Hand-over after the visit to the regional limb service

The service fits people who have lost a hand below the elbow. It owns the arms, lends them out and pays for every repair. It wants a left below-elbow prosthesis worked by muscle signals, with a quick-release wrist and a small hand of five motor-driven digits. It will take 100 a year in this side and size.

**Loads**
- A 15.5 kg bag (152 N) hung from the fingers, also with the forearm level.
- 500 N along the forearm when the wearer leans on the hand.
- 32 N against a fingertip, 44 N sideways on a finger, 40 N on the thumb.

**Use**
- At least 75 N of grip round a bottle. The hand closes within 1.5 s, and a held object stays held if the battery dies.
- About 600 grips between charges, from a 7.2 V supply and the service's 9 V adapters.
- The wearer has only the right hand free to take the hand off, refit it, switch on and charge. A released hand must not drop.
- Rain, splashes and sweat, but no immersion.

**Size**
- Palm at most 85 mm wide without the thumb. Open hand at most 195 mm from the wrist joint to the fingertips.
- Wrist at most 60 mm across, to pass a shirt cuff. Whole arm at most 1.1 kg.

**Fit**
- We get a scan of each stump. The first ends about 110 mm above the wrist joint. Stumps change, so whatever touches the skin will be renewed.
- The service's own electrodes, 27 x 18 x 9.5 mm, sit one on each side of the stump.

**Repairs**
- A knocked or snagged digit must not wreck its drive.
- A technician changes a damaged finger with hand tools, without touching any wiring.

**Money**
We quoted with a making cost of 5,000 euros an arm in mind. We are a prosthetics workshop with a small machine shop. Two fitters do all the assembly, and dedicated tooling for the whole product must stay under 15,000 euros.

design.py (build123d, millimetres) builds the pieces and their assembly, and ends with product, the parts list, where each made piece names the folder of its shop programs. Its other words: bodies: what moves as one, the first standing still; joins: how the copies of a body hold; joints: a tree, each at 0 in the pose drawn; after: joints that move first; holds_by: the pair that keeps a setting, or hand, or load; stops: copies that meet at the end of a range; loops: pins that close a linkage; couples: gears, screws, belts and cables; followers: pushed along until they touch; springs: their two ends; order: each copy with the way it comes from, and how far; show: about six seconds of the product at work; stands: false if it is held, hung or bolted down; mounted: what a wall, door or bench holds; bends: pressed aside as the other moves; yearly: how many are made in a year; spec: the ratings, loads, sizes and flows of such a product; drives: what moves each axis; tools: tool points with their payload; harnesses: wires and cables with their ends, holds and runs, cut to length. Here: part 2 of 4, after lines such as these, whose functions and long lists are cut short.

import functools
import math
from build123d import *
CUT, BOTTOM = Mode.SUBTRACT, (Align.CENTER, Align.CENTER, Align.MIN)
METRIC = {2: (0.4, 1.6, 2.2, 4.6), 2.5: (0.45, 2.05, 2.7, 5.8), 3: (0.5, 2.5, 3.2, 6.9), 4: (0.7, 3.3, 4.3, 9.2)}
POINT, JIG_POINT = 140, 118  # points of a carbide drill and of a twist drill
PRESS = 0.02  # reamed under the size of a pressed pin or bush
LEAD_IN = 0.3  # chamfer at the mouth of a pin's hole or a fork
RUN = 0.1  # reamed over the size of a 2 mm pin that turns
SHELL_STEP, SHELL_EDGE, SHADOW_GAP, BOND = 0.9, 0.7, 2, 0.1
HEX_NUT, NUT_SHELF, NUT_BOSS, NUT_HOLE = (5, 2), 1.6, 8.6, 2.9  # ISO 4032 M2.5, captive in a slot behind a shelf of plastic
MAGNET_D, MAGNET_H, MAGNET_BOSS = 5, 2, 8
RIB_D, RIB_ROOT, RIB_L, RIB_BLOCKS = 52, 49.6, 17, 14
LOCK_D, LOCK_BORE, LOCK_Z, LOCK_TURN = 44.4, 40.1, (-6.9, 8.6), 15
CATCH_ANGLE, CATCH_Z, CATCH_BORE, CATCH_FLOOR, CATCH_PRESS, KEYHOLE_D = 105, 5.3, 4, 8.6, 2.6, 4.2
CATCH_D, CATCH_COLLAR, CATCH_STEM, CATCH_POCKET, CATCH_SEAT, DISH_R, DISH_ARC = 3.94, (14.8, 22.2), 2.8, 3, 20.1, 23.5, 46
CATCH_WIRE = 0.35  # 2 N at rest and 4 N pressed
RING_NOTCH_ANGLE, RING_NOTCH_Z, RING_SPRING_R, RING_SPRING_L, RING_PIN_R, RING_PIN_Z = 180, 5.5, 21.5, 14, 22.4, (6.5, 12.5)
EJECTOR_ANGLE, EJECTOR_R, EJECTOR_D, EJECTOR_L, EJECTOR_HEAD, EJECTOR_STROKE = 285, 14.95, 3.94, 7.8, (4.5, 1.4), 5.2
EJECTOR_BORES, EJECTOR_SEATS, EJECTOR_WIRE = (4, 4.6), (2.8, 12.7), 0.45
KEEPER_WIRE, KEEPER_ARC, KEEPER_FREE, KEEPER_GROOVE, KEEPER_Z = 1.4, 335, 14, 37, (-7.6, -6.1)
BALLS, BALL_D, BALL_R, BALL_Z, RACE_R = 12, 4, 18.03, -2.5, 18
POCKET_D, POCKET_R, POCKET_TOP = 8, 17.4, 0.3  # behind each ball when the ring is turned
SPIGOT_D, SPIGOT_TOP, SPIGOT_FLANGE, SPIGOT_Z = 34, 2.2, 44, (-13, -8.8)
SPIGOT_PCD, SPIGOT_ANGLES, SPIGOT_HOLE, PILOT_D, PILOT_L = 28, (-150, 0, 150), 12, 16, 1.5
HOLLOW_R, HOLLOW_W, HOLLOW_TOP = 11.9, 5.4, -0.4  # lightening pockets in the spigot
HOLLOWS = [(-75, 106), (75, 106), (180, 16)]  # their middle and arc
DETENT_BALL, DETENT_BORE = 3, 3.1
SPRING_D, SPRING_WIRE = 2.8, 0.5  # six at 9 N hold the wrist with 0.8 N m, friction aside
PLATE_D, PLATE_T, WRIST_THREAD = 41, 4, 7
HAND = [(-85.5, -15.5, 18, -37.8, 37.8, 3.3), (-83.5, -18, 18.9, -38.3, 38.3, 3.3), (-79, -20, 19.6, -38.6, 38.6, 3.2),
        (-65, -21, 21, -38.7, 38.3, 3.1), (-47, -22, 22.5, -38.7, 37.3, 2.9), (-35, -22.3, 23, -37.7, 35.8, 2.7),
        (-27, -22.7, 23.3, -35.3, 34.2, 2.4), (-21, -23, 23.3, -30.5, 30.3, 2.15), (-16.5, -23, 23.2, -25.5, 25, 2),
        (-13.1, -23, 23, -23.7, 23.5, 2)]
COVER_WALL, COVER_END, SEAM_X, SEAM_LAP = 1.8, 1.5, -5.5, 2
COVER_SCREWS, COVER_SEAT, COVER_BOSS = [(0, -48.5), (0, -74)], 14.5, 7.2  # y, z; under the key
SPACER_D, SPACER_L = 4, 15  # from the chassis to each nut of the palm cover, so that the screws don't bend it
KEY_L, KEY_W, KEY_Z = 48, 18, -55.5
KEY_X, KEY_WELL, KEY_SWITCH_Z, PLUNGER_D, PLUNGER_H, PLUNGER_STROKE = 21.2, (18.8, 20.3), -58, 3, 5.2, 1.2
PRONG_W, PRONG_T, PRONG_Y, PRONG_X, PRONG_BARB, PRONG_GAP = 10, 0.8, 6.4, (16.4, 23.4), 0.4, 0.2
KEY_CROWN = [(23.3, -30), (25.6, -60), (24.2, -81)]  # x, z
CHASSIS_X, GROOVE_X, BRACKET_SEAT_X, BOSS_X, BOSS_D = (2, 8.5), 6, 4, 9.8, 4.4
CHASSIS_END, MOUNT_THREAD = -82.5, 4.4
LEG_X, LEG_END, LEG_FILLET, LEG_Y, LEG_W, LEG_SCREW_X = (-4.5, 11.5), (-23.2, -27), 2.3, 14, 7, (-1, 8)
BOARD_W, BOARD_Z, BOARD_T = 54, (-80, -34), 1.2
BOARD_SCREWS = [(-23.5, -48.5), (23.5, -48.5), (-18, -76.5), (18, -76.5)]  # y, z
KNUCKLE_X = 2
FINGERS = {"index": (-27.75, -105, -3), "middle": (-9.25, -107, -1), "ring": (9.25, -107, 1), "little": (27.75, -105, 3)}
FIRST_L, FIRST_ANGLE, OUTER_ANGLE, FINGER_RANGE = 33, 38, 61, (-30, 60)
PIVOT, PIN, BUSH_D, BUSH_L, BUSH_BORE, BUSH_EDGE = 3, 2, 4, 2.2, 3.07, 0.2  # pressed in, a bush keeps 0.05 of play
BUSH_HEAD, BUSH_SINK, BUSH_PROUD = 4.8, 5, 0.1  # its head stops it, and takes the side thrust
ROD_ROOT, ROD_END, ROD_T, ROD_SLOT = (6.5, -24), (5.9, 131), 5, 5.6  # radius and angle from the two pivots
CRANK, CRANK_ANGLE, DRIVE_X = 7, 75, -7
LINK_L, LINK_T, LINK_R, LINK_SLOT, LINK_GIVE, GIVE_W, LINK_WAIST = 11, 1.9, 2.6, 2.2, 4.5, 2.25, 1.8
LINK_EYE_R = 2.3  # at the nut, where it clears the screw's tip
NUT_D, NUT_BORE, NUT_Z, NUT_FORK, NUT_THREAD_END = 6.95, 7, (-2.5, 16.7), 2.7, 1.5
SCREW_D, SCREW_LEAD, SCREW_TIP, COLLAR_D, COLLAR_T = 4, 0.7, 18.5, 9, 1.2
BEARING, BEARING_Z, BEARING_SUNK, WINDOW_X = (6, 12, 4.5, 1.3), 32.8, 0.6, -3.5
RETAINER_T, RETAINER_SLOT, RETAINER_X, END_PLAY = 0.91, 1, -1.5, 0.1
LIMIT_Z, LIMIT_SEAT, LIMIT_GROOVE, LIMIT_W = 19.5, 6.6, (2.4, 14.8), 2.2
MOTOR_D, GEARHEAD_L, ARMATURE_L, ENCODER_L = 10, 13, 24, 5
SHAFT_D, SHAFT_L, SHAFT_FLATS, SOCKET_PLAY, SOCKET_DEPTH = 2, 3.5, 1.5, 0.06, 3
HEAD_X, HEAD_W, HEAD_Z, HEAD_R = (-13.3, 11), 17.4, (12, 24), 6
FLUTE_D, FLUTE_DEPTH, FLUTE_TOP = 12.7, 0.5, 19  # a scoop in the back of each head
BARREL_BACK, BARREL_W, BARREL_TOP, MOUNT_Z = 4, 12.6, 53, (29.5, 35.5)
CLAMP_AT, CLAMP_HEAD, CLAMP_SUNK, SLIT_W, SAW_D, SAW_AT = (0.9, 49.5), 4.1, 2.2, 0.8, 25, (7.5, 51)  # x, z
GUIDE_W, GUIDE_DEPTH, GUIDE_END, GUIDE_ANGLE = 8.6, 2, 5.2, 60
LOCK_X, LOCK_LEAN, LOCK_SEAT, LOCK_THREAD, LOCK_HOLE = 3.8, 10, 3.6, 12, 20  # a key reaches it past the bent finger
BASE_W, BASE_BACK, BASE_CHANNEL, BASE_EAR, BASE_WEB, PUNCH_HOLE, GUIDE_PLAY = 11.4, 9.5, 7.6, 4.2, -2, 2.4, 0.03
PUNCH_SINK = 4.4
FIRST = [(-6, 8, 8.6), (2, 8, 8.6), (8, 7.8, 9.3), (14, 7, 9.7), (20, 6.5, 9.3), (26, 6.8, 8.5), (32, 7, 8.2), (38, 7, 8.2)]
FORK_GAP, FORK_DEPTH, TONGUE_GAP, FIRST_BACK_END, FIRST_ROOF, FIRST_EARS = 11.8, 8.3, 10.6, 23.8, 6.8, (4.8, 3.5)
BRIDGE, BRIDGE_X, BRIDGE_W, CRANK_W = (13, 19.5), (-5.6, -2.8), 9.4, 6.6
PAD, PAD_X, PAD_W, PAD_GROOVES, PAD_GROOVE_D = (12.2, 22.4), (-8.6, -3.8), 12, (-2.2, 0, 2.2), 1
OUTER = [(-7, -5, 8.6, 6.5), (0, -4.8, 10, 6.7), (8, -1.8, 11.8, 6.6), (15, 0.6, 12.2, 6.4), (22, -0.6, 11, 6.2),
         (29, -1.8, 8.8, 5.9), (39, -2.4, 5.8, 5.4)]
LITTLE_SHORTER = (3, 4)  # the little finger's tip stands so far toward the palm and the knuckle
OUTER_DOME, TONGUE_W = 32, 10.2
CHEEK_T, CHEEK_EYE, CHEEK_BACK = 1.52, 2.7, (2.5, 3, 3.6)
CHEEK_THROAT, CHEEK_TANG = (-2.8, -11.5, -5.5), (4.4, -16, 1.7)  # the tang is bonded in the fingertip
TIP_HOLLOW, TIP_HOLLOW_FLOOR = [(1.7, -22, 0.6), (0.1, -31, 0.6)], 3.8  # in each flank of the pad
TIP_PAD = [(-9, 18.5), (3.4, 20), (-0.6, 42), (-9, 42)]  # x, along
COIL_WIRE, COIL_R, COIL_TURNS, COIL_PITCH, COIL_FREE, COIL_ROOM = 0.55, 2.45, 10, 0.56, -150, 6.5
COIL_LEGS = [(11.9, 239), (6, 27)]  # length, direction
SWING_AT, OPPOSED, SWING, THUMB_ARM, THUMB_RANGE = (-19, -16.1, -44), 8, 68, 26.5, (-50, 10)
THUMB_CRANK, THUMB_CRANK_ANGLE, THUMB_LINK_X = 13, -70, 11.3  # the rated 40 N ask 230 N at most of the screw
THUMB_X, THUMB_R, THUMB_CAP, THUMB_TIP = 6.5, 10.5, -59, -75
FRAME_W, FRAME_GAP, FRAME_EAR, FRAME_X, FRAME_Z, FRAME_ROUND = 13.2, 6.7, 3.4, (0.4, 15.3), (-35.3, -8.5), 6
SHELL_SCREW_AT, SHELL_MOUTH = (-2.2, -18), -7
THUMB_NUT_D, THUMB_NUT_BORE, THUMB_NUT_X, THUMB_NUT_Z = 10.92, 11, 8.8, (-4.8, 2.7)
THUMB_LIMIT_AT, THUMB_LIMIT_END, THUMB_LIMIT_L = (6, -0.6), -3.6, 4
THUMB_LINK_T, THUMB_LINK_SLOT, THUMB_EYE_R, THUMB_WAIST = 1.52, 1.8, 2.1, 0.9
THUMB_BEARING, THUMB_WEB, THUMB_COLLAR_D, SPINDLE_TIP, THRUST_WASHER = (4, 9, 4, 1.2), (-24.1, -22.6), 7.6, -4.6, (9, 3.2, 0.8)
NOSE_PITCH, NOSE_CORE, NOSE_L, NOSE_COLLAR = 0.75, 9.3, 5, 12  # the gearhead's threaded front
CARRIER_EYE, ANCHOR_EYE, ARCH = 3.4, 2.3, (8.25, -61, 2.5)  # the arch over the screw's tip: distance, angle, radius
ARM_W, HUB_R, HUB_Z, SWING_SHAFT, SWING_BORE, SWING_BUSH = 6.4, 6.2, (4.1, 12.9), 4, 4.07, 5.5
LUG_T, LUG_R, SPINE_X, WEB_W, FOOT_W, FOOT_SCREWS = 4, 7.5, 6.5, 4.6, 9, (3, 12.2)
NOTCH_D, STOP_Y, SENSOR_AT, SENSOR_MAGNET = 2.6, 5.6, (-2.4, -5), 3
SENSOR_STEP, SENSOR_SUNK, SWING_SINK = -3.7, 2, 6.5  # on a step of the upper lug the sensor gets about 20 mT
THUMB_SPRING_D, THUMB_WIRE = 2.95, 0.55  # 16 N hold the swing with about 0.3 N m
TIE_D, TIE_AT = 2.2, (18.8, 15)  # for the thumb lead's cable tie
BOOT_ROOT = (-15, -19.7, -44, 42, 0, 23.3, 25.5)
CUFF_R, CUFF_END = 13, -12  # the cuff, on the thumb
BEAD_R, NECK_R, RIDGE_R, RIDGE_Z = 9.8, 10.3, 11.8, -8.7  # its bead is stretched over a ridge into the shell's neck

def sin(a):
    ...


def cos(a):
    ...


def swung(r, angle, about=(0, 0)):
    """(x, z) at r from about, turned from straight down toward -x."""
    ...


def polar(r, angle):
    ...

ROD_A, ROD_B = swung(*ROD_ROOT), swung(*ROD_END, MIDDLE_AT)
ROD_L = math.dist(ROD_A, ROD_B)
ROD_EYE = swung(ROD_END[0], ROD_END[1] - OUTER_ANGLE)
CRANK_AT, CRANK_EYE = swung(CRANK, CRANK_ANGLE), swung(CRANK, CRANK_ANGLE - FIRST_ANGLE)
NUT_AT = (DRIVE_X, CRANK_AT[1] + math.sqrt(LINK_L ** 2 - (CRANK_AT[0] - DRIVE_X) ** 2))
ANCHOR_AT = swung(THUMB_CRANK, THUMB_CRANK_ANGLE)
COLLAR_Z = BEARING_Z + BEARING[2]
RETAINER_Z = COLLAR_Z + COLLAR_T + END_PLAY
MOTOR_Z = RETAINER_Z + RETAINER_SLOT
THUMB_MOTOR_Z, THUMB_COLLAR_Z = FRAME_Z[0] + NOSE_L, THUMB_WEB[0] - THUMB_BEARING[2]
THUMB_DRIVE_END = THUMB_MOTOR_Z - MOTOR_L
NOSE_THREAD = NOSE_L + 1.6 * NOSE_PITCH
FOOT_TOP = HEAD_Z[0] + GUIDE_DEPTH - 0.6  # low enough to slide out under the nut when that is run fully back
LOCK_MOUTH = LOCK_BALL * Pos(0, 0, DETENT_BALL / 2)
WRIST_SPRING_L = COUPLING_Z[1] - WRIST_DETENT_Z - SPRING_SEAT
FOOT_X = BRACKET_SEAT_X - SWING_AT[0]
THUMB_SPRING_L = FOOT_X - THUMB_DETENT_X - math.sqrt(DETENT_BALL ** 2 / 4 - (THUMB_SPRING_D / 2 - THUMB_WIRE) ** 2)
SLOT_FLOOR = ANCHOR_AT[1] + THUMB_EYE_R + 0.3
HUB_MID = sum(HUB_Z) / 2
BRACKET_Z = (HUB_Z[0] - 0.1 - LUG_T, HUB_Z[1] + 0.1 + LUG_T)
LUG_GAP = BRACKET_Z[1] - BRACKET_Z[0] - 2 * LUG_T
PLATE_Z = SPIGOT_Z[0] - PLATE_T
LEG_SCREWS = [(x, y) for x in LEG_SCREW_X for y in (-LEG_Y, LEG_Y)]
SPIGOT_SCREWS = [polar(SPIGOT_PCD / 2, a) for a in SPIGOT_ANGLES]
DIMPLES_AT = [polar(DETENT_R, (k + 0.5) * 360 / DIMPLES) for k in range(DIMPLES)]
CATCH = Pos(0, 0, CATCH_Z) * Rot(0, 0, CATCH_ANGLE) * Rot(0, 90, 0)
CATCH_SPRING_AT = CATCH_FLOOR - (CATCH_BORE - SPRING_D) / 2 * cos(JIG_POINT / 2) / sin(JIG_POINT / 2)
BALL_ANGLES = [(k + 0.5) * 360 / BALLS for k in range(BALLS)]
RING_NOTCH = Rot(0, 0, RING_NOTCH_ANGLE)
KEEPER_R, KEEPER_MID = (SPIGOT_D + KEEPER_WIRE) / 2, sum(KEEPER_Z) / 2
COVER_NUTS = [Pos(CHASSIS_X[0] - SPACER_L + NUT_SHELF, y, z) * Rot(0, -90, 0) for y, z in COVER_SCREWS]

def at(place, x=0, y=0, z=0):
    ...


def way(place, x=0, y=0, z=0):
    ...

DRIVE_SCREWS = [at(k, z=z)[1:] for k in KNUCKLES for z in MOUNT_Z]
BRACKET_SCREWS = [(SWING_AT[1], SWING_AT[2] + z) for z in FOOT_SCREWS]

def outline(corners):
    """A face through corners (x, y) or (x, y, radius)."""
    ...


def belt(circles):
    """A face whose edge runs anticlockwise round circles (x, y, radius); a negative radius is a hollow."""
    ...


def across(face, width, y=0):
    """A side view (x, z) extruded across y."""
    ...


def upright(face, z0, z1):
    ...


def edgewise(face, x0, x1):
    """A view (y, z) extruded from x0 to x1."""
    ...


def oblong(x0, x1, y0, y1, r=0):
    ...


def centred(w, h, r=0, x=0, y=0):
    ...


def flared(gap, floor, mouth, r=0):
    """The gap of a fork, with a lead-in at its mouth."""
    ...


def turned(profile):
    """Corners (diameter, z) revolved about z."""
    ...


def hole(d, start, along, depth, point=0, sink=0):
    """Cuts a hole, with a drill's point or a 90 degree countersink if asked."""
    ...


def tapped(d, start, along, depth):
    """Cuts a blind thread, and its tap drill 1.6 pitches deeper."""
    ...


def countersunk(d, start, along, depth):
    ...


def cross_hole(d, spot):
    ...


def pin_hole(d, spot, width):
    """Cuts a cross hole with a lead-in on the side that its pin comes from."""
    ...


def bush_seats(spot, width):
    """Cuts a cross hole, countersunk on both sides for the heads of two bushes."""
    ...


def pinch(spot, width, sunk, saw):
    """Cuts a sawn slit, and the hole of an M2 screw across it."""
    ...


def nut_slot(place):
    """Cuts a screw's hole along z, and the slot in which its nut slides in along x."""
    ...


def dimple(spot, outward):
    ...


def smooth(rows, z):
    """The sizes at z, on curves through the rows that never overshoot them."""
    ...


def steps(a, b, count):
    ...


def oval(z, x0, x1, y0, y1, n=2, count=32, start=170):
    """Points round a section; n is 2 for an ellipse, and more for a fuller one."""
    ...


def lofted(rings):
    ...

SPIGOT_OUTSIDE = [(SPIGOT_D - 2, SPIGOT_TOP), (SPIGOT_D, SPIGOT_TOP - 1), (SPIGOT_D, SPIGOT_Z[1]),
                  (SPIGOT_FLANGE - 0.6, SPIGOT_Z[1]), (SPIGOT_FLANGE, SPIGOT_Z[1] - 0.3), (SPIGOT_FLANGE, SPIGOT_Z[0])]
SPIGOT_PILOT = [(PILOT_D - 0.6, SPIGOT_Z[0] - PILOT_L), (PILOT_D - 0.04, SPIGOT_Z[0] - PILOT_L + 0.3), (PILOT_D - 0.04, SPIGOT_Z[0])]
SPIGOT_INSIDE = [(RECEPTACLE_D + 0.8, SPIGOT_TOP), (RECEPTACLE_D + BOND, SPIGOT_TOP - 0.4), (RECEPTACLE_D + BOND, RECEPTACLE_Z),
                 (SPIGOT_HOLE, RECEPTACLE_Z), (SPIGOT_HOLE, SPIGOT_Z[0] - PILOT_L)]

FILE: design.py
EJECTOR_PROFILE = [(EJECTOR_D - 0.4, 0), (EJECTOR_D, 0.2), (EJECTOR_D, EJECTOR_L - EJECTOR_HEAD[1]),
                   (EJECTOR_HEAD[0], EJECTOR_L - EJECTOR_HEAD[1]), (EJECTOR_HEAD[0], EJECTOR_L)]


def make_ejector():
    with BuildPart() as ejector:
        add(turned([(0, 0), *EJECTOR_PROFILE, (0, EJECTOR_L)]))
        hole(CATCH_POCKET, (0, 0, EJECTOR_SEATS[0] - SPIGOT_TOP), (0, 0, 1), EJECTOR_L)
    return ejector.part


def make_ejector_spring():
    return make_sleeve(SPRING_D, SPRING_D - 2 * EJECTOR_WIRE, EJECTOR_SEATS[1] - EJECTOR_SEATS[0])


def make_keeper_ring():
    with BuildPart() as keeper:
        with BuildSketch(Plane.XZ):
            with Locations((KEEPER_R, 0)):
                Circle(KEEPER_WIRE / 2)
        revolve(axis=Axis.Z, revolution_arc=KEEPER_ARC)
    return keeper.part


def make_ring_spring():
    return make_sleeve(SPRING_D, SPRING_D - 2 * CATCH_WIRE, RING_SPRING_L)


def ring_notches():
    """The room of the spring and the shallower one of its pin, each with its floor. The step keeps the spring until the pin is in."""
    inner, outer, end = LOCK_BORE / 2 - 4, RING_SPRING_R + SPRING_D / 2 + 0.2, RING_SPRING_L / 2
    sweep = outline([(inner, 0), (RING_PIN_R + 1.3, 0), (RING_PIN_R + 1.1, 4), (RING_PIN_R - 0.5, end + 2.4), (inner, end + 2.4)])
    return [(RING_NOTCH * oblong(inner, outer, -end, end + 0.1), RING_NOTCH_Z), (RING_NOTCH * sweep, RING_PIN_Z[0] - 0.2)]


def make_lock_ring():
    z0, z1 = LOCK_Z
    with BuildPart() as ring:
        add(turned([(LOCK_BORE + 1, z0), (LOCK_D, z0), (LOCK_D, z1 - 0.4), (LOCK_D - 0.8, z1), (LOCK_BORE, z1), (LOCK_BORE, z0 + 1)]))
        for a in BALL_ANGLES:
            hole(POCKET_D, (*polar(POCKET_R, a - LOCK_TURN), z0), (0, 0, 1), POCKET_TOP - z0)
        hole(KEYHOLE_D, at(CATCH, z=LOCK_D / 2), way(CATCH, z=-1), 4)
        add([upright(notch, floor, z1) for notch, floor in ring_notches()], mode=CUT)
        add(across(lock_slot(), 6, LOCK_BORE / 2), mode=CUT)
    return ring.part


def lock_slot():
    """The keyhole's slot (x, z): it passes the button's stem, but not its collar."""
    w = CATCH_STEM + 0.2
    return oblong(LOCK_BORE / 2 * cos(CATCH_ANGLE) - w / 2, w / 2, CATCH_Z - w / 2, CATCH_Z + w / 2, w / 2)


CATCH_PROFILE = [(CATCH_STEM - 0.8, RIB_D / 2), (CATCH_STEM, RIB_D / 2 - 0.4), (CATCH_STEM, CATCH_COLLAR[1]),
                 (CATCH_D - 0.2, CATCH_COLLAR[1]), (CATCH_D, CATCH_COLLAR[1] - 0.1), (CATCH_D, CATCH_COLLAR[0])]


def make_release_button():  # flush with the ribs, so that only a fingertip in the dish presses it
    with BuildPart() as button:
        add(turned([(0, RIB_D / 2), *CATCH_PROFILE, (0, CATCH_COLLAR[0])]))
        hole(CATCH_POCKET, (0, 0, CATCH_COLLAR[0]), (0, 0, 1), CATCH_SEAT - CATCH_COLLAR[0])
    return button.part


def make_release_spring():
    return make_sleeve(SPRING_D, SPRING_D - 2 * CATCH_WIRE, CATCH_SEAT - CATCH_SPRING_AT)


def make_ribbed_ring():
    h = RIB_L / 2 + 1
    wave = [(0, -h), (0, -3.6), (1.2, -2), (1.2, 2), (0, 3.6), (0, h)]
    cuts = [outline([(y + 0.6, z) for y, z in wave] + [(y - 1.8, z) for y, z in wave[::-1]])]
    notches = [oblong(-2, 1.2, 3.2, h + 1, 0.5), oblong(-2, 1.2, -h - 1, -3.2, 0.5)]
    with BuildPart() as ring:
        Cylinder(RIB_D / 2, RIB_L)
        chamfer(ring.edges().filter_by(GeomType.CIRCLE), 0.6)
        with PolarLocations(0, RIB_BLOCKS):
            add([edgewise(face, RIB_ROOT / 2, RIB_D) for face in cuts], mode=CUT)
        with PolarLocations(0, RIB_BLOCKS, 180 / RIB_BLOCKS):
            add([edgewise(face, RIB_ROOT / 2, RIB_D) for face in notches], mode=CUT)
        Hole(LOCK_D / 2 + BOND)
        add([upright(notch, floor, h) for notch, floor in ring_notches()], mode=CUT)
        # The finger dish and the slot of the release button
        dish = outline([(DISH_R, h), (DISH_R, CATCH_Z - 3), (DISH_R + 3, CATCH_Z - 6), (DISH_R + 3, h)])
        for section, arc in ((dish, DISH_ARC), (centred(6, CATCH_STEM + 0.3, 0, DISH_R, CATCH_Z), LOCK_TURN)):
            add(Rot(0, 0, CATCH_ANGLE - (LOCK_TURN + arc) / 2) * Solid.revolve(Plane.XZ * section, arc, Axis.Z), mode=CUT)
        for end in (CATCH, Rot(0, 0, -LOCK_TURN) * CATCH):
            hole(CATCH_STEM + 0.4, at(end, z=RIB_D / 2), way(end, z=-1), 5)
    return ring.part


def spigot_hollows():
    with BuildSketch() as hollows:
        for middle, arc in HOLLOWS:
            SlotArc(Edge.make_three_point_arc(*(polar(HOLLOW_R, middle + k * arc / 2) for k in (-1, 0, 1))), HOLLOW_W)
    return hollows.faces()


def make_spigot():
    with BuildPart() as spigot:
        add(turned(SPIGOT_OUTSIDE + SPIGOT_PILOT[::-1] + SPIGOT_INSIDE[::-1]))
        with Locations((0, 0, BALL_Z)):  # ball race
            Torus(RACE_R, BALL_D / 2, mode=CUT)
        for x, y in DIMPLES_AT:
            dimple((x, y, SPIGOT_TOP), (0, 0, 1))
        add([upright(hollow, SPIGOT_Z[0], HOLLOW_TOP) for hollow in spigot_hollows()], mode=CUT)
        for x, y in SPIGOT_SCREWS:
            tapped(3, (x, y, SPIGOT_Z[0]), (0, 0, 1), WRIST_THREAD)
    return spigot.part


def make_wrist_plate():
    with BuildPart() as plate:
        Cylinder(PLATE_D / 2, PLATE_T, align=BOTTOM)
        hole(PILOT_D, (0, 0, PLATE_T), (0, 0, -1), PLATE_T, sink=PILOT_D + 1)
        for x, y in SPIGOT_SCREWS:
            countersunk(3, (x, y, 0), (0, 0, 1), PLATE_T)
        for x, y in LEG_SCREWS:
            countersunk(3, (x, y, PLATE_T), (0, 0, -1), PLATE_T)
    return plate.part


def make_sleeve(d, bore, length):
    with BuildPart() as sleeve:
        Cylinder(d / 2, length, align=BOTTOM)
        Hole(bore / 2)
    return sleeve.part


def make_wrist_spring():
    return make_sleeve(SPRING_D, SPRING_D - 2 * SPRING_WIRE, WRIST_SPRING_L)


# ---------------------------------------------------------------- palm

def chassis_outline():
    inner, outer = LEG_Y - LEG_W / 2, LEG_Y + LEG_W / 2
    half = [(13, CHASSIS_END, 3), (19, CHASSIS_END + 2.2, 3.3), (31.2, CHASSIS_END + 2.2, 2), (29, -44, 6), (23, -28, 3),
            (outer, -25, 3.3), (outer, PLATE_Z), (inner, PLATE_Z), (inner, -23.5, 3.3), (3, -29.6, 3.3)]
    return outline(half + [(-c[0], *c[1:]) for c in half[::-1]])


def chassis_side():
    (front, back), (toe, heel) = CHASSIS_X, LEG_X
    return outline([(front, CHASSIS_END - 1), (back, CHASSIS_END - 1), (back, LEG_END[1], LEG_FILLET), (heel, LEG_END[1]), (heel, 0),
                    (toe, 0), (toe, LEG_END[0]), (front, LEG_END[0], LEG_FILLET)])


def chassis_window():
    return oblong(-7, 16, -45, -34, 3.5)


def chassis_grooves():
    """Seats (y, z) of the four drive housings and of the thumb bracket, each with its floor. Ribs stand between them."""
    seats = [Pos(y, z) * Rot(0, 0, fan) * oblong(-BARREL_W / 2 - 0.05, BARREL_W / 2 + 0.05, 18, BARREL_TOP + 2.7, 2.5)
             for y, z, fan in FINGERS.values()]
    thumb = centred(FOOT_W + 0.1, BRACKET_Z[1] - BRACKET_Z[0] + 5.2, 2.5, SWING_AT[1], SWING_AT[2] + HUB_MID)
    return [*((seat, GROOVE_X) for seat in seats), (thumb, BRACKET_SEAT_X)]


def make_chassis():  # the rated bag on a level hand bends it with 13 N m at the legs, and under 80 MPa
    with BuildPart() as chassis:
        add(edgewise(chassis_outline(), LEG_X[0] - 1, LEG_X[1] + 1))
        add(across(chassis_side(), 80), mode=Mode.INTERSECT)
        for y, z in BOARD_SCREWS:
            add(Solid.make_cylinder(BOSS_D / 2, BOSS_X - CHASSIS_X[1], Plane((CHASSIS_X[1], y, z), z_dir=(1, 0, 0))))
            hole(2, (BOSS_X, y, z), (-1, 0, 0), 9)
        add(edgewise(chassis_window(), *LEG_X), mode=CUT)
        add([edgewise(seat, LEG_X[0], floor) for seat, floor in chassis_grooves()], mode=CUT)
        for y, z in DRIVE_SCREWS + BRACKET_SCREWS:
            countersunk(2.5, (CHASSIS_X[1], y, z), (-1, 0, 0), 5)
        for y, z in COVER_SCREWS:
            hole(METRIC[2.5][2], (CHASSIS_X[1], y, z), (-1, 0, 0), 8)
        for x, y in LEG_SCREWS:
            tapped(3, (x, y, PLATE_Z), (0, 0, -1), WRIST_THREAD)
    return chassis.part


def board_outline():
    """Seen from the back of the hand, with a notch for the cover's lower boss."""
    w, (z0, z1), r = BOARD_W / 2, BOARD_Z, COVER_BOSS / 2 + 0.4
    notch = COVER_SCREWS[1][1] + r
    return outline([(-w, z0, 2), (-r, z0), (-r, notch, r), (r, notch, r), (r, z0), (w, z0, 2), (w, z1, 1), (-w, z1, 1)])


def make_controller_board():
    with BuildPart() as board:
        add(upright(board_outline(), 0, BOARD_T))
        hole(COVER_BOSS + 0.8, COVER_SCREWS[0], (0, 0, 1), 2)
        for spot in BOARD_SCREWS:
            hole(2.2, spot, (0, 0, 1), 2)
    return board.part


def hand_section(z, wall=0):
    sizes, below, above = (smooth(HAND, z + dz) for dz in (0, -2.5, 2.5))
    lean = [min(math.hypot(1, (b - a) / 5), 1.5) for a, b in zip(below, above)]
    return [size + wall * k * sign for size, k, sign in zip(sizes, lean, (1, -1, 1, -1, 0))]


@functools.cache
def hand_body(wall=0, start=0):
    """The skin of the hand, or the room inside a wall, which is open at the wrist."""
    return lofted([oval(z, *hand_section(z, wall), start=130) for z in steps(HAND[0][0] + start, HAND[-1][0] + 0.2 * wall, 28)])


def boot_plane(fold):
    x, y, z, turn, tilt = fold[:5]
    return Plane((x, y, z), x_dir=(sin(turn), -cos(turn), 0), z_dir=(-cos(turn) * cos(tilt), -sin(turn) * cos(tilt), -sin(tilt)))


def boot_mouth():
    mouth = boot_plane(BOOT_ROOT)
    bore = Solid.extrude(mouth.offset(-14) * Face(Wire([Edge.make_ellipse(*BOOT_ROOT[5:])])), mouth.z_dir * 40)
    return bore & edgewise(oblong(-60, 30, -80, -10), -60, 4)


def key_outline(more=0):
    return centred(KEY_W + 2 * more, KEY_L + 2 * more, KEY_W / 2 + more, y=KEY_Z)


def prong_room(more=0):
    return centred(2 * (PRONG_Y + PRONG_GAP + more), PRONG_W + 2 * (PRONG_GAP + more), more, y=KEY_SWITCH_Z)


@functools.cache
def hand_shell():
    """Both covers as one, with a raised seat for the key and the openings for the drive housings and the boot."""
    y, z, fan = FINGERS["little"]
    reach = y + (z - HAND[0][0]) * sin(fan) + HEAD_W / 2 + 0.2
    with BuildPart() as shell:
        add(hand_body())
        loft([Plane.YZ.offset(17) * key_outline(5.8), Plane.YZ.offset(23.6) * key_outline(1.4)], ruled=True)
        add(hand_body(COVER_WALL, COVER_END), mode=CUT)
        heads = oblong(KNUCKLE_X + HEAD_X[0] - 0.2, KNUCKLE_X + HEAD_X[1] + 0.2, -reach, reach, HEAD_R - 0.3)
        add(upright(heads, -90, -80), mode=CUT)
        add(boot_mouth(), mode=CUT)
    return shell.part


def make_back_cover():
    with BuildPart() as cover:
        add(hand_shell())
        split(bisect_by=Plane.YZ.offset(SEAM_X))
        rebate = edgewise(centred(100, 200), SEAM_X - 1, SEAM_X + SEAM_LAP + 0.2)
        add(rebate & hand_body(COVER_WALL / 2 - 0.05, 5), mode=CUT)
        add(edgewise(key_outline(1.3), KEY_WELL[0], KEY_WELL[1] + 1))
        add(edgewise(key_outline(0.2), KEY_WELL[1], 30), mode=CUT)
        add(edgewise(prong_room(1.3), PRONG_X[0], KEY_WELL[0]))  # the key's hooks catch under this collar
        add(edgewise(prong_room(), 10, 30), mode=CUT)
        add(edgewise(centred(2, 4, 0.5, KEY_W / 2, KEY_SWITCH_Z), KEY_WELL[1], 30), mode=CUT)  # notch for a blade
        for y, z in COVER_SCREWS:  # bosses that stand on the chassis
            add(Solid.make_cylinder(COVER_BOSS / 2, KEY_WELL[0] - CHASSIS_X[1], Plane((CHASSIS_X[1], y, z), z_dir=(1, 0, 0))))
            hole(METRIC[2.5][2], (CHASSIS_X[1], y, z), (1, 0, 0), 20)
            hole(4.8, (COVER_SEAT, y, z), (1, 0, 0), 10)
    return cover.part


def make_palm_cover():
    with BuildPart() as cover:
        add(hand_shell())
        split(bisect_by=Plane.YZ.offset(SEAM_X + SEAM_LAP), keep=Keep.BOTTOM)
        add(edgewise(centred(100, 200), SEAM_X, 5) - hand_body(COVER_WALL / 2 + 0.05, 5.3), mode=CUT)
        rest = KNUCKLE_X + HEAD_X[0]
        for (y, z), place in zip(COVER_SCREWS, COVER_NUTS):  # pads that bear on the drive housings, and hold the nuts
            pad = outline([(y - 11, z - 9, 1), (y + 11, z - 9, 1), (y + 11, z - 5, 1), (y, z + 6, 4), (y - 11, z - 5, 1)])
            add(edgewise(pad, -30, rest) & hand_body(COVER_WALL / 2, 5.3) - boot_mouth())
            add(Solid.make_cylinder(NUT_BOSS / 2, NUT_SHELF + HEX_NUT[1] + 2.2, Plane((rest, y, z), z_dir=(-1, 0, 0))))
            nut_slot(place)
            hole(SPACER_D + BOND, (rest, y, z), (-1, 0, 0), NUT_SHELF + 1)
    return cover.part


def make_oval_key():
    """Two hooks keep it in the back cover, and a pip rests on the switch. Prised at the notch, it uncovers the cover screws."""
    (catch, root), barb, back = PRONG_X, PRONG_Y + PRONG_GAP + PRONG_BARB, PRONG_Y - PRONG_T
    prong = [(root, PRONG_Y), (catch + 0.1, PRONG_Y), (catch - 0.2, barb), (catch - 0.5, barb), (catch - 1.7, PRONG_Y - 0.1),
             (catch - 1.7, back), (root, back)]
    switch = BOSS_X + BOARD_T + PLUNGER_H
    with BuildPart() as key:
        with BuildSketch(Plane.XZ):
            with BuildLine():
                ThreePointArc(*KEY_CROWN)
                Polyline(KEY_CROWN[2], (10, KEY_CROWN[2][1]), (10, KEY_CROWN[0][1]), KEY_CROWN[0])
            make_face()
        revolve(axis=Axis((-14, 0, 0), (0, 0, 1)))
        add(edgewise(key_outline(), KEY_X, 30), mode=Mode.INTERSECT)
        for s in (-1, 1):
            add(edgewise(centred(PRONG_T + 2, PRONG_W + 2, 0.8, s * (PRONG_Y - PRONG_T / 2), KEY_SWITCH_Z), KEY_X, root), mode=CUT)
            add(upright(outline([(x, s * y) for x, y in prong]), KEY_SWITCH_Z - PRONG_W / 2, KEY_SWITCH_Z + PRONG_W / 2))
        add(Solid.make_cone(PLUNGER_D / 2, PLUNGER_D, KEY_X - switch, Plane((switch, 0, KEY_SWITCH_Z), z_dir=(1, 0, 0))))
    return key.part


# ---------------------------------------------------------------- finger drive

def head_outline():
    return oblong(*HEAD_X, -HEAD_W / 2, HEAD_W / 2, HEAD_R)


def barrel_outline():
    w = BARREL_W / 2
    return outline([(HEAD_X[0], -w, 4.5), (BARREL_BACK, -w), (BARREL_BACK, w), (HEAD_X[0], w, 4.5)])


def guide_width(z):
    return GUIDE_W - 2 * (HEAD_Z[0] + GUIDE_DEPTH - z) * cos(GUIDE_ANGLE) / sin(GUIDE_ANGLE)


def dovetail(start, less, z1):
    """The guide of a knuckle base, from x = start to its round end."""
    z0, a, b = HEAD_Z[0], guide_width(HEAD_Z[0]) - 2 * less, guide_width(z1) - 2 * less
    rail = edgewise(outline([(-a / 2, z0), (a / 2, z0), (b / 2, z1), (-b / 2, z1)]), start, GUIDE_END)
    return rail + Pos(GUIDE_END, 0) * turned([(0, z0), (a, z0), (b, z1), (0, z1)])


def make_drive_housing():
    top, down = (DRIVE_X, 0, BARREL_TOP), (0, 0, -1)
    with BuildPart() as housing:
        add(upright(head_outline(), *HEAD_Z))
        chamfer(housing.edges().group_by(Axis.Z)[0], 0.5)
        add(upright(barrel_outline(), HEAD_Z[1], BARREL_TOP))
        hole(NUT_BORE, top, down, BARREL_TOP)
        hole(MOTOR_D, top, down, BARREL_TOP - BEARING_Z, sink=MOTOR_D + 0.6)
        hole(BEARING[1] + 0.05, (DRIVE_X, 0, BEARING_Z), (0, 0, 1), RETAINER_Z - BEARING_Z)
        add(across(oblong(-20, WINDOW_X, BEARING_Z + BEARING_SUNK, RETAINER_Z), 20), mode=CUT)
        add(across(oblong(-20, RETAINER_X, RETAINER_Z, MOTOR_Z), 20), mode=CUT)
        hole(FLUTE_D, (HEAD_X[1] + FLUTE_D / 2 - FLUTE_DEPTH, 0, FLUTE_TOP), down, FLUTE_TOP)
        hole(2, (DRIVE_X, 0, LIMIT_Z), (0, 1, 0), HEAD_W)
        hole(CLAMP_HEAD, (DRIVE_X, LIMIT_SEAT, LIMIT_Z), (0, 1, 0), HEAD_W)
        add(dovetail(-20, 0, HEAD_Z[0] + GUIDE_DEPTH), mode=CUT)
        dimple((LOCK_X, 0, HEAD_Z[0] + GUIDE_DEPTH), down)
        pinch(CLAMP_AT, BARREL_W, CLAMP_SUNK, SAW_AT)
        for z in MOUNT_Z:
            tapped(2.5, (BARREL_BACK, 0, z), (-1, 0, 0), MOUNT_THREAD)
    return housing.part


SCREW_PROFILE = [(SCREW_D - 1, SCREW_TIP), (SCREW_D, SCREW_TIP + 0.5), (SCREW_D, BEARING_Z + 1.1), (BEARING[0] - 0.6, BEARING_Z + 1.1),
                 (BEARING[0], BEARING_Z + 1.4), (BEARING[0], COLLAR_Z), (COLLAR_D, COLLAR_Z), (COLLAR_D, COLLAR_Z + COLLAR_T)]


def shaft_section(play=0):
    return (Face(Wire.make_circle((SHAFT_D + play) / 2)) & centred(SHAFT_FLATS + play, 2 * SHAFT_D)).face()


def make_lead_screw(profile=SCREW_PROFILE):  # M4 x 0.7
    tip, end = profile[0][1], profile[-1][1]
    inward = math.copysign(1, tip - end)
    with BuildPart() as screw:
        add(turned([(0, tip), *profile, (0, end)]))
        hole(SHAFT_FLATS, (0, 0, end), (0, 0, inward), SOCKET_DEPTH + 1.2, point=POINT)
        add(upright(shaft_section(SOCKET_PLAY), end, end + inward * SOCKET_DEPTH), mode=CUT)
    return screw.part

def retainer_outline():
    w, palm, back = BARREL_W / 2 - 0.1, HEAD_X[0] - DRIVE_X + 0.1, RETAINER_X - DRIVE_X - 0.1
    return outline([(palm, -w, 4.4), (back, -w, 0.5), (back, w, 0.5), (palm, w, 4.4)])


def make_bearing_retainer():
    """It lies in a slot across the housing, and takes the screw's push at the limit"""
    with BuildPart() as retainer:
        add(upright(retainer_outline(), 0, RETAINER_T))
        Hole(SHAFT_D / 2 + 0.25)
    return retainer.part


def limit_groove():
    return oblong(-LIMIT_W / 2, LIMIT_W / 2, *LIMIT_GROOVE, LIMIT_W / 2)


def make_drive_nut():
    z0, z1 = NUT_Z
    with BuildPart() as nut:
        add(turned([(METRIC[4][1], z0), (NUT_D, z0), (NUT_D, z1 - 0.4), (NUT_D - 0.8, z1), (SCREW_D, z1),
                    (SCREW_D, NUT_THREAD_END), (METRIC[4][1], NUT_THREAD_END)]))
        add(edgewise(flared(LINK_SLOT, NUT_FORK, z0), -5, 5), mode=CUT)
        add(across(limit_groove(), NUT_D, NUT_D / 2), mode=CUT)
        pin_hole(PIN - PRESS, (0, 0), NUT_D)
    return nut.part


def link_outline():
    """The waist bears the rated 580 N at 170 MPa, under 0.6 of its yield, and tears at about 1.4 kN, under the bearing's 1.59 kN."""
    hollow = (LINK_WAIST / 2 + 1.8, 3.4, -1.8)
    return belt([(0, 0, LINK_EYE_R), hollow, (0, 7, LINK_R), (0, LINK_L, LINK_R), (0, 7, LINK_R), (-hollow[0], *hollow[1:])])


def link_slot():
    return centred(GIVE_W, LINK_GIVE + GIVE_W, GIVE_W / 2, y=LINK_L - LINK_GIVE / 2)


def thumb_link_outline():
    """The waist bears the rated 230 N at 170 MPa. In a snag it stretches at 380 N and tears at 560, under the bearing's 640 N."""
    flank = [(THUMB_WAIST / 2 + 2, y, -2) for y in (3.6, LINK_L - 3.6)]
    return belt([(0, 0, THUMB_EYE_R), *flank, (0, LINK_L, THUMB_EYE_R), *[(-x, y, r) for x, y, r in flank[::-1]]])


def make_thumb_link():
    with BuildPart() as link:
        add(upright(thumb_link_outline(), 0, THUMB_LINK_T))
        with Locations((0, 0), (0, LINK_L)):
            Hole((PIN + RUN) / 2)
    return link.part


def make_overload_link():  # the slot lets a knocked finger fold without turning the screw
    with BuildPart() as link:
        add(upright(link_outline(), 0, LINK_T))
        Hole((PIN + RUN) / 2)
        add(upright(link_slot(), 0, LINK_T), mode=CUT)
    return link.part


# ---------------------------------------------------------------- finger

def base_body():
    """The knuckle base before its foot, channel and holes."""
    top, palm, w = HEAD_Z[0], DRIVE_X - BASE_EAR, BASE_W / 2
    side = belt([(palm, top, 0), (*NUT_AT, BASE_EAR), (-6.3, 2.2, -2), (0, 0, BASE_EAR), (*ROD_A, 2.5), (3.6, -0.6, 6),
                 (BASE_BACK + 0.1, top, 0)])
    with BuildPart() as base:
        add(upright(outline([(-20, -w), (BASE_BACK, -w, 5), (BASE_BACK, w, 5), (-20, w)]), -12, top + 1))
        add(across(side, 20), mode=Mode.INTERSECT)
    return base.part


def base_channel():
    """Room for nut, link and crank, and the narrower slot for the coupling rod."""
    slot = outline([(-3, -30), (14, -30), (14, -5.5), (6, -1.8, 1), (3, 2.5, 1), (-3, 2.5)])
    return across(oblong(-14, BASE_WEB, -30, HEAD_Z[0] + 3), BASE_CHANNEL) + across(slot, ROD_SLOT)


def make_knuckle_base():
    with BuildPart() as base:
        add(base_body())
        add(dovetail(BASE_WEB, GUIDE_PLAY, FOOT_TOP))
        add(base_channel(), mode=CUT)
        bush_seats((0, 0), BASE_W)
        pin_hole(PIN - PRESS, ROD_A, BASE_W)
        for side in (-1, 1):  # a punch reaches the link pin through these
            hole(PUNCH_HOLE, (NUT_AT[0], side * BASE_W / 2, NUT_AT[1]), (0, -side, 0), BASE_W / 2, sink=PUNCH_SINK)
        for d, start, end in ((DETENT_BORE, 0, LOCK_SEAT), (3, LOCK_SEAT, LOCK_THREAD), (DETENT_BORE, LOCK_THREAD, LOCK_HOLE)):
            hole(d, at(LOCK_MOUTH, z=-start), way(LOCK_MOUTH, z=-1), end - start)
    return base.part


def first_body():
    """The first segment before its forks, passage and holes."""
    sections = [Pos(0, 0, -s) * outline([(-8, -w), (back - 5.2, -w, 2), (back, 3.2 - w, 1.5), (back, w - 3.2, 1.5),
                                         (back - 5.2, w, 2), (-8, w)]) for s, w, back in FIRST]
    side = belt([(0, 0, FIRST_EARS[0]), (-7, -9, -5.8), (-13.2, -24, -12), (0, -FIRST_L, FIRST_EARS[1]), (6.9, -29.6, -3),
                 (10.5, 0.8 - FIRST_BACK_END, 0), (10.5, -9, 0)])
    with BuildPart() as first:
        loft(sections)
        add(across(side, 20), mode=Mode.INTERSECT)
        for s in (-1, 1):  # a drop-shaped hollow in each bevel
            add(Pos(9.3, s * 8.9, -17) * Rot(-s * 6, 0, 0) * drop(), mode=CUT)
        add(across(oblong(BRIDGE_X[0], 0, -BRIDGE[1], -BRIDGE[0], 0.8), BRIDGE_W))
    return first.part


def drop():
    edge = Edge.make_spline([Vector(r, 0, z) for r, z in ((0, 8.5), (3.7, 6.5), (5, 2.5), (4.9, -3.5), (4.1, -7.5), (0, -10))])
    return Solid.revolve(Face(Wire([edge, Edge.make_line(edge @ 1, edge @ 0)])), 360, Axis.Z)


PASSAGE_FLOOR = [(0, -FORK_DEPTH), (-0.8, -BRIDGE[0]), (BRIDGE_X[1], -BRIDGE[1]), (BRIDGE_X[1], -55)]


def first_crank():
    """The two cheeks that carry the drive pin, grown from the bridge and from both side walls"""
    side = belt([(*CRANK_EYE, 2.4), (BRIDGE_X[0], -BRIDGE[0] - 1, 0), *((*corner, 0) for corner in PASSAGE_FLOOR[1::-1])])
    cheek = (CRANK_W - LINK_SLOT) / 2
    return [across(side, cheek, s * (CRANK_W - cheek) / 2) for s in (-1, 1)]


def first_rooms():
    """The knuckle fork, the passage of the coupling rod, the middle fork, the link's slot, and the lands on the ears."""
    passage = (upright(oblong(-9, FIRST_ROOF, -CRANK_W / 2, CRANK_W / 2, 0.5), -55, -FORK_DEPTH)
               & across(outline([*PASSAGE_FLOOR, (9, -55), (9, -FORK_DEPTH)]), 20))
    fork = lambda gap, floor, mouth, back=14: edgewise(flared(gap, floor, mouth, 0.5), -12, back)
    lands = [outline([(4.9, 0), (5.4, -FORK_DEPTH, 1), (14, -FORK_DEPTH), (14, 0)]),
             outline([(4.1, -FIRST_L), (14, -FIRST_L), (14, -FIRST_BACK_END), (4.1, -FIRST_BACK_END, 1)])]
    return [fork(FORK_GAP, -FORK_DEPTH, FIRST_EARS[0]), passage, fork(TONGUE_GAP, -FIRST_BACK_END, -FIRST_L - FIRST_EARS[1]),
            fork(LINK_SLOT, -BRIDGE[0], 0, back=0), *(across(land, 20) for land in lands)]


def make_first_segment():
    with BuildPart() as first:
        add(first_body())
        add(first_rooms(), mode=CUT)
        add(first_crank())
        pin_hole(PIVOT - PRESS, (0, 0), 2 * FIRST[0][1])
        pin_hole(PIVOT - PRESS, (0, -FIRST_L), 2 * FIRST[-1][1])
        pin_hole(PIN - PRESS, CRANK_EYE, CRANK_W)
    return first.part


def make_finger_pad():
    middle = -sum(PAD) / 2
    with BuildPart() as pad:
        add(edgewise(centred(PAD_W, PAD[1] - PAD[0], 3, y=middle), *PAD_X))
        fillet(pad.edges().group_by(Axis.X)[0], 2.8)
        add(across(oblong(BRIDGE_X[0], 0, -BRIDGE[1], -BRIDGE[0], 0.8), BRIDGE_W), mode=CUT)
        add(across(outline([(0, -9), (-6.9, -9), (BRIDGE_X[0], -BRIDGE[0] - 2), (0, -BRIDGE[0] - 2)]), CRANK_W + 0.2), mode=CUT)
        for dz in PAD_GROOVES:  # grip ribs, over the face and both flanks
            cross_hole(PAD_GROOVE_D, (PAD_X[0], middle + dz))
            for side in (-1, 1):
                hole(PAD_GROOVE_D, (PAD_X[0], side * PAD_W / 2, middle + dz), (1, 0, 0), PAD_X[1] - PAD_X[0])
    return pad.part


@functools.cache
def outer_body(shorter=(0, 0)):
    depth = OUTER[-1][0] - OUTER_DOME
    stations = [(s, 1) for s in steps(OUTER[0][0], OUTER_DOME, 18)] + [(OUTER_DOME + depth * sin(a), cos(a)) for a in steps(16, 80, 5)]
    rings = []
    for s, f in stations:
        palm, back, w = smooth(OUTER, s)
        share = smooth([(-7, 0), (2, 0), (19, 1), (40, 1)], s)[0]
        mid, half = (palm + back) / 2 - share * shorter[0], (back - palm) / 2
        rings.append(oval(share * shorter[1] - s, mid - half * f, mid + half * f, -w * f, w * f, 3.6 - s / 40, count=24, start=180))
    return lofted(rings)


def tip_zone():
    return across(outline([(x, -s) for x, s in TIP_PAD]), 20)


def coil_legs():
    """Root and tip (x, z) of each leg of the return spring, from the middle pin."""
    roots = [swung(COIL_R, angle + turn) for (_, angle), turn in zip(COIL_LEGS, (90, -90))]
    return [(root, swung(*leg, root)) for root, leg in zip(roots, COIL_LEGS)]


def cheek_outline(more=0):
    return belt([(x, z, r + more) for x, z, r in ((*ROD_EYE, CHEEK_EYE), CHEEK_THROAT, CHEEK_TANG, CHEEK_BACK)])


def make_finger_cheek():
    with BuildPart() as cheek:
        add(upright(cheek_outline(), 0, CHEEK_T))
        for d, spot in ((BUSH_D, (0, 0)), (PIN, ROD_EYE)):
            hole(d - PRESS, spot, (0, 0, 1), CHEEK_T)
    return cheek.part


def make_outer_segment(shorter=(0, 0)):
    tip = coil_legs()[1][1]
    roof = at(Rot(0, -OUTER_ANGLE, 0), tip[0], 0, tip[1])[0] + COIL_WIRE / 2 - 0.03
    behind = outline([(-9, -0.5), (0, 0), (3.4, 2.4), (12, 5.6), (12, 9), (-9, 9)])
    ears = outline([(-12, -4.6), (3.3, -4, 3.9), (6, 9), (-12, 9)])
    with BuildPart() as outer:
        add(outer_body(shorter))
        add(Pos(-shorter[0], 0, shorter[1]) * tip_zone(), mode=CUT)
        add(across(behind, 20), mode=CUT)
        add(across(ears, 20), mode=CUT)
        add(across(outline([(-12, -7.5), (roof, -7.5), (roof, -2), (7, 3.6), (9, 4.4), (9, 8), (-12, 8)]), COIL_ROOM), mode=CUT)
        for face in (cheek_outline(BOND), oblong(-12, CHEEK_TANG[0] + CHEEK_TANG[2] + BOND, -2, 9)):  # pockets
            add([across(face, CHEEK_T + 2 * BOND, s * (COIL_ROOM + CHEEK_T) / 2) for s in (-1, 1)], mode=CUT)
    return outer.part


def make_little_outer_segment():
    return make_outer_segment(LITTLE_SHORTER)


def make_tip_pad():
    with BuildPart() as pad:
        add(outer_body())
        add(tip_zone(), mode=Mode.INTERSECT)
        add([across(belt(TIP_HOLLOW), 4, s * (TIP_HOLLOW_FLOOR + 2)) for s in (-1, 1)], mode=CUT)
    return pad.part


def rod_outline():
    flank = [(7.6, 7, -6), (7, ROD_L - 4.9, -6)]
    return belt([(0, 0, 3.1), *flank, (0, ROD_L, 2.5), *[(-x, y, r) for x, y, r in flank[::-1]]])


def make_coupling_rod():
    with BuildPart() as rod:
        add(upright(rod_outline(), 0, ROD_T))
        with Locations((0, 0), (0, ROD_L)):
            Hole((PIN + RUN) / 2)
    return rod.part


COIL_WRAP = 360 * COIL_TURNS + COIL_LEGS[1][1] - COIL_LEGS[0][1] + 180
COIL_RISE = COIL_PITCH * COIL_WRAP / 360


def make_return_spring():
    with BuildPart() as spring:
        with BuildSketch(Plane.XZ):
            Circle(COIL_R + COIL_WIRE / 2 + 0.01)
            Circle(COIL_R - COIL_WIRE / 2 - 0.01, mode=CUT)
        extrude(amount=(COIL_RISE + COIL_WIRE) / 2 + 0.01, both=True)
        for (root, tip), side in zip(coil_legs(), (-1, 1)):
            start = Plane((root[0], side * COIL_RISE / 2, root[1]), z_dir=(tip[0] - root[0], 0, tip[1] - root[1]))
            add(Solid.make_cylinder(COIL_WIRE / 2, math.dist(root, tip), start))
    return spring.part


BUSH_PROFILE = [(BUSH_D - 2 * BUSH_EDGE, BUSH_L), (BUSH_D, BUSH_L - BUSH_EDGE), (BUSH_D, (BUSH_SINK - BUSH_D) / 2),
                (BUSH_HEAD, (BUSH_SINK - BUSH_HEAD) / 2), (BUSH_HEAD, -BUSH_PROUD)]
SLEEVE_PROFILE = [*((d, z - BUSH_L + TONGUE_W + BUSH_PROUD) for d, z in BUSH_PROFILE[:2]), (BUSH_D, -BUSH_PROUD)]


def make_bush(profile, bore):
    with BuildPart() as bush:
        add(turned([(bore, profile[0][1]), *profile, (bore + 2 * BUSH_EDGE, -BUSH_PROUD), (bore, BUSH_EDGE - BUSH_PROUD)]))
    return bush.part


def make_hinge_bush():
    return make_bush(BUSH_PROFILE, BUSH_BORE)


def make_middle_sleeve():  # the middle joint's bearing, and the arbor that keeps the return spring in the fingertip
    return make_bush(SLEEVE_PROFILE, BUSH_BORE)


# ---------------------------------------------------------------- thumb

def bracket_outline():
    half = [(-LUG_R, -LUG_R, LUG_R), (SPINE_X + 2, -LUG_R), (SPINE_X + 2, -WEB_W / 2, 5), (FOOT_X - 5.5, -WEB_W / 2, 3),
            (FOOT_X - 3.5, -FOOT_W / 2, 0.5), (FOOT_X, -FOOT_W / 2, 0.3)]
    return outline(half + [(c[0], -c[1], *c[2:]) for c in half[::-1]])


def sensor_step():
    return oblong(-LUG_R - 4, FOOT_X - 7, -LUG_R - 3, SENSOR_STEP)


def make_thumb_bracket():
    with BuildPart() as bracket:
        add(upright(bracket_outline(), *BRACKET_Z))
        add(Pos(0, 0, HUB_MID) * Rot(0, 90, 0) * across(flared(LUG_GAP, SPINE_X, -LUG_R), 20), mode=CUT)
        add(upright(sensor_step(), BRACKET_Z[1] - SENSOR_SUNK, BRACKET_Z[1]), mode=CUT)
        for z, inward in zip(BRACKET_Z, (1, -1)):
            hole(SWING_BUSH - PRESS, (0, 0, z), (0, 0, inward), LUG_T, sink=SWING_SINK)
        hole(DETENT_BORE, (FOOT_X, 0, HUB_MID), (-1, 0, 0), 20)
        cross_hole(TIE_D, TIE_AT)
        for z in FOOT_SCREWS:
            tapped(2.5, (FOOT_X, 0, z), (-1, 0, 0), MOUNT_THREAD)
    return bracket.part


def carrier_outline():
    """From above: the arm, the flat that stops the swing, the round that the detent runs on, the boss of the stop screw."""
    w, end, lateral = ARM_W / 2, -THUMB_ARM - 5, Rot(0, 0, -OPPOSED - SWING)
    stop = at(lateral, SPINE_X - 0.5, -6.3)
    return belt([(end, -w, 0), (-8.7, -w - 2.5, -2.5), (*stop[:2], 0.5), (0, 0, HUB_R), (2, STOP_Y + 2.5, 0.5),
                 (-4, STOP_Y + 2.5, 0.5), (-7.1, w + 2.5, -2.5), (end, w, 0)])


def carrier_side():
    pivot = (-THUMB_ARM, 0)
    return belt([(10, HUB_Z[1], 0), (-12, HUB_Z[1] - 6, 6), (*pivot, CARRIER_EYE), (*swung(*ARCH[:2], pivot), -ARCH[2]),
                 (*swung(THUMB_CRANK, THUMB_CRANK_ANGLE, pivot), ANCHOR_EYE), (-LUG_R - 0.5, HUB_Z[0] - 2.5, -2.5), (10, HUB_Z[0], 0)])


def carrier_slot():
    return oblong(4 - THUMB_ARM, 18 - THUMB_ARM, -THUMB_LINK_SLOT / 2, THUMB_LINK_SLOT / 2, THUMB_LINK_SLOT / 2)


def make_thumb_carrier():
    anchor = (ANCHOR_AT[0] - THUMB_ARM, ANCHOR_AT[1])
    with BuildPart() as carrier:
        add(upright(carrier_outline(), -10, 20))
        add(across(carrier_side(), 30), mode=Mode.INTERSECT)
        add(upright(carrier_slot(), -10, SLOT_FLOOR), mode=CUT)
        hole(SWING_SHAFT - PRESS, (0, 0, HUB_Z[1]), (0, 0, -1), 20, sink=SWING_SHAFT + 2 * LEAD_IN)
        for a in (OPPOSED, OPPOSED + SWING):
            hole(NOTCH_D, polar(HUB_R, -a), (0, 0, 1), 20)
        hole(3, (-5, STOP_Y, HUB_MID), (1, 0, 0), 12)
        hole(SENSOR_MAGNET + BOND, (*SENSOR_AT, HUB_Z[1]), (0, 0, -1), MAGNET_H + BOND)
        bush_seats((-THUMB_ARM, 0), ARM_W)
        pin_hole(PIN - PRESS, anchor, ARM_W)
    return carrier.part


SWING_PROFILE = [(d + SWING_BUSH - BUSH_D, z + (LUG_T - BUSH_L) * (k < 2)) for k, (d, z) in enumerate(BUSH_PROFILE)]


def make_swing_bush():
    return make_bush(SWING_PROFILE, SWING_BORE)


def make_thumb_spring():
    return make_sleeve(THUMB_SPRING_D, THUMB_SPRING_D - 2 * THUMB_WIRE, THUMB_SPRING_L)


def frame_outline(back=FRAME_X[0], more=0):
    w, palm, r = FRAME_W / 2 + more, FRAME_X[1] + more, FRAME_ROUND + more
    return outline([(back - more, -w), (palm, -w, r), (palm, w, r), (back - more, w)])


def frame_side():
    """The hinge's ear, and the cheeks that guide the nut to the end of its stroke. A hollow bares the link's upper pin."""
    return belt([(0, 0, FRAME_EAR), (FRAME_X[0] - 4, -7.5, -4), (FRAME_X[0], FRAME_Z[0], 0), (16, FRAME_Z[0], 0), (16, FRAME_Z[1], 0),
                 (14, -3.2, -3.4), (*THUMB_LIMIT_AT, 2.8)])


def make_thumb_frame():
    end, up = (THUMB_X, 0, FRAME_Z[0]), (0, 0, 1)
    with BuildPart() as frame:
        add(upright(frame_outline(-5), FRAME_Z[0], 5))
        add(across(frame_side(), 20), mode=Mode.INTERSECT)
        add(edgewise(flared(FRAME_GAP, FRAME_Z[1], FRAME_EAR), -6, 16), mode=CUT)
        hole(THUMB_NUT_BORE, (THUMB_NUT_X, 0, THUMB_WEB[1]), up, 30)
        hole(METRIC[SCREW_D][2], end, up, 20)
        hole(THUMB_BEARING[1], end, up, THUMB_WEB[0] - FRAME_Z[0])
        hole(NOSE_CORE, end, up, NOSE_THREAD + 1.6 * NOSE_PITCH)
        hole(MOTOR_D, end, up, NOSE_THREAD)
        pin_hole(PIVOT - PRESS, (0, 0), FRAME_W)
        hole(2, (FRAME_X[0], 0, SHELL_SCREW_AT[1]), (1, 0, 0), 6)
        pin_hole(PIN - PRESS, THUMB_LIMIT_AT, FRAME_W)
    return frame.part


SPINDLE_PROFILE = [(SCREW_D - 1, SPINDLE_TIP), (SCREW_D, SPINDLE_TIP - 0.5), (SCREW_D, THUMB_COLLAR_Z), (THUMB_COLLAR_D, THUMB_COLLAR_Z),
                   (THUMB_COLLAR_D, THUMB_COLLAR_Z - COLLAR_T)]


def make_thumb_spindle():
    return make_lead_screw(SPINDLE_PROFILE)


THUMB_NUT_PROFILE = [(THUMB_NUT_D - 2 * LEAD_IN, THUMB_NUT_Z[0]), (THUMB_NUT_D, THUMB_NUT_Z[0] + LEAD_IN), (THUMB_NUT_D, THUMB_NUT_Z[1])]
THUMB_SLOT_X = THUMB_LINK_X - THUMB_NUT_X - THUMB_EYE_R - 0.15


def make_thumb_nut():  # its thread lies off centre, so it can't turn
    z0, z1 = THUMB_NUT_Z
    with BuildPart() as nut:
        add(turned([(0, z0), *THUMB_NUT_PROFILE, (0, z1)]))
        hole(SCREW_D, (THUMB_X - THUMB_NUT_X, 0, z0), (0, 0, 1), z1 - z0)
        add(across(oblong(THUMB_SLOT_X, THUMB_NUT_D, z0, z1), THUMB_LINK_SLOT), mode=CUT)
        cross_hole(PIN - PRESS, (THUMB_LINK_X - THUMB_NUT_X, 0))
    return nut.part


# The shell's nose closes over the encoder, inside the rubber tip
THUMB_NOSE = [(2 * THUMB_R - 3, THUMB_CAP), (16.6, THUMB_DRIVE_END + 2.8), (9.2, THUMB_DRIVE_END - 1.1), (0, THUMB_DRIVE_END - 1.1)]
THUMB_ROOM = [(0, THUMB_DRIVE_END - 0.3), (8.4, THUMB_DRIVE_END - 0.3), (14.6, THUMB_DRIVE_END + 3.1), (15, THUMB_CAP + 1),
              (18, THUMB_CAP + 4), (18, FRAME_Z[0]), (0, FRAME_Z[0])]


def make_thumb_shell():
    ridge = [(2 * RIDGE_R - 1.4, SHELL_MOUTH), (2 * RIDGE_R, SHELL_MOUTH - 0.7), (2 * RIDGE_R, RIDGE_Z), (2 * NECK_R, RIDGE_Z),
             (2 * NECK_R, CUFF_END)]
    seat = (SHELL_SCREW_AT[0], 0, SHELL_SCREW_AT[1])
    with BuildPart() as shell:
        add(Pos(THUMB_X, 0) * turned([(0, SHELL_MOUTH), *ridge, (2 * THUMB_R, CUFF_END - 0.6), (2 * THUMB_R, THUMB_CAP), *THUMB_NOSE,
                                      *THUMB_ROOM]))
        add(upright(frame_outline(more=0.1), FRAME_Z[0] - 0.5, 0), mode=CUT)
        add(upright(oblong(THUMB_X - 2.2, THUMB_X + 2.2, 0, 9.2, 1.5), FRAME_Z[0] - 6, 0), mode=CUT)  # cable way
        hole(METRIC[2][2], seat, (1, 0, 0), 4)
        hole(4.3, seat, (-1, 0, 0), 4)
    return shell.part


def make_thumb_tip():
    with BuildPart() as tip:
        with BuildSketch(Plane.XZ):
            with BuildLine():
                Spline((THUMB_R, THUMB_CAP), (THUMB_R - 0.5, THUMB_TIP + 7), (6.8, THUMB_TIP + 1.7), (0, THUMB_TIP),
                       tangents=((0, -1), (-1, 0)))
                Polyline((THUMB_R, THUMB_CAP), *[(d / 2, z) for d, z in THUMB_NOSE], (0, THUMB_TIP))
            make_face()
        revolve(axis=Axis.Z)
    return tip.part


def in_hand(p, wall=0):
    x0, x1, y0, y1, n = hand_section(p.Z, wall)
    return abs((2 * p.X - x0 - x1) / (x1 - x0)) ** n + abs((2 * p.Y - y0 - y1) / (y1 - y0)) ** n < 1
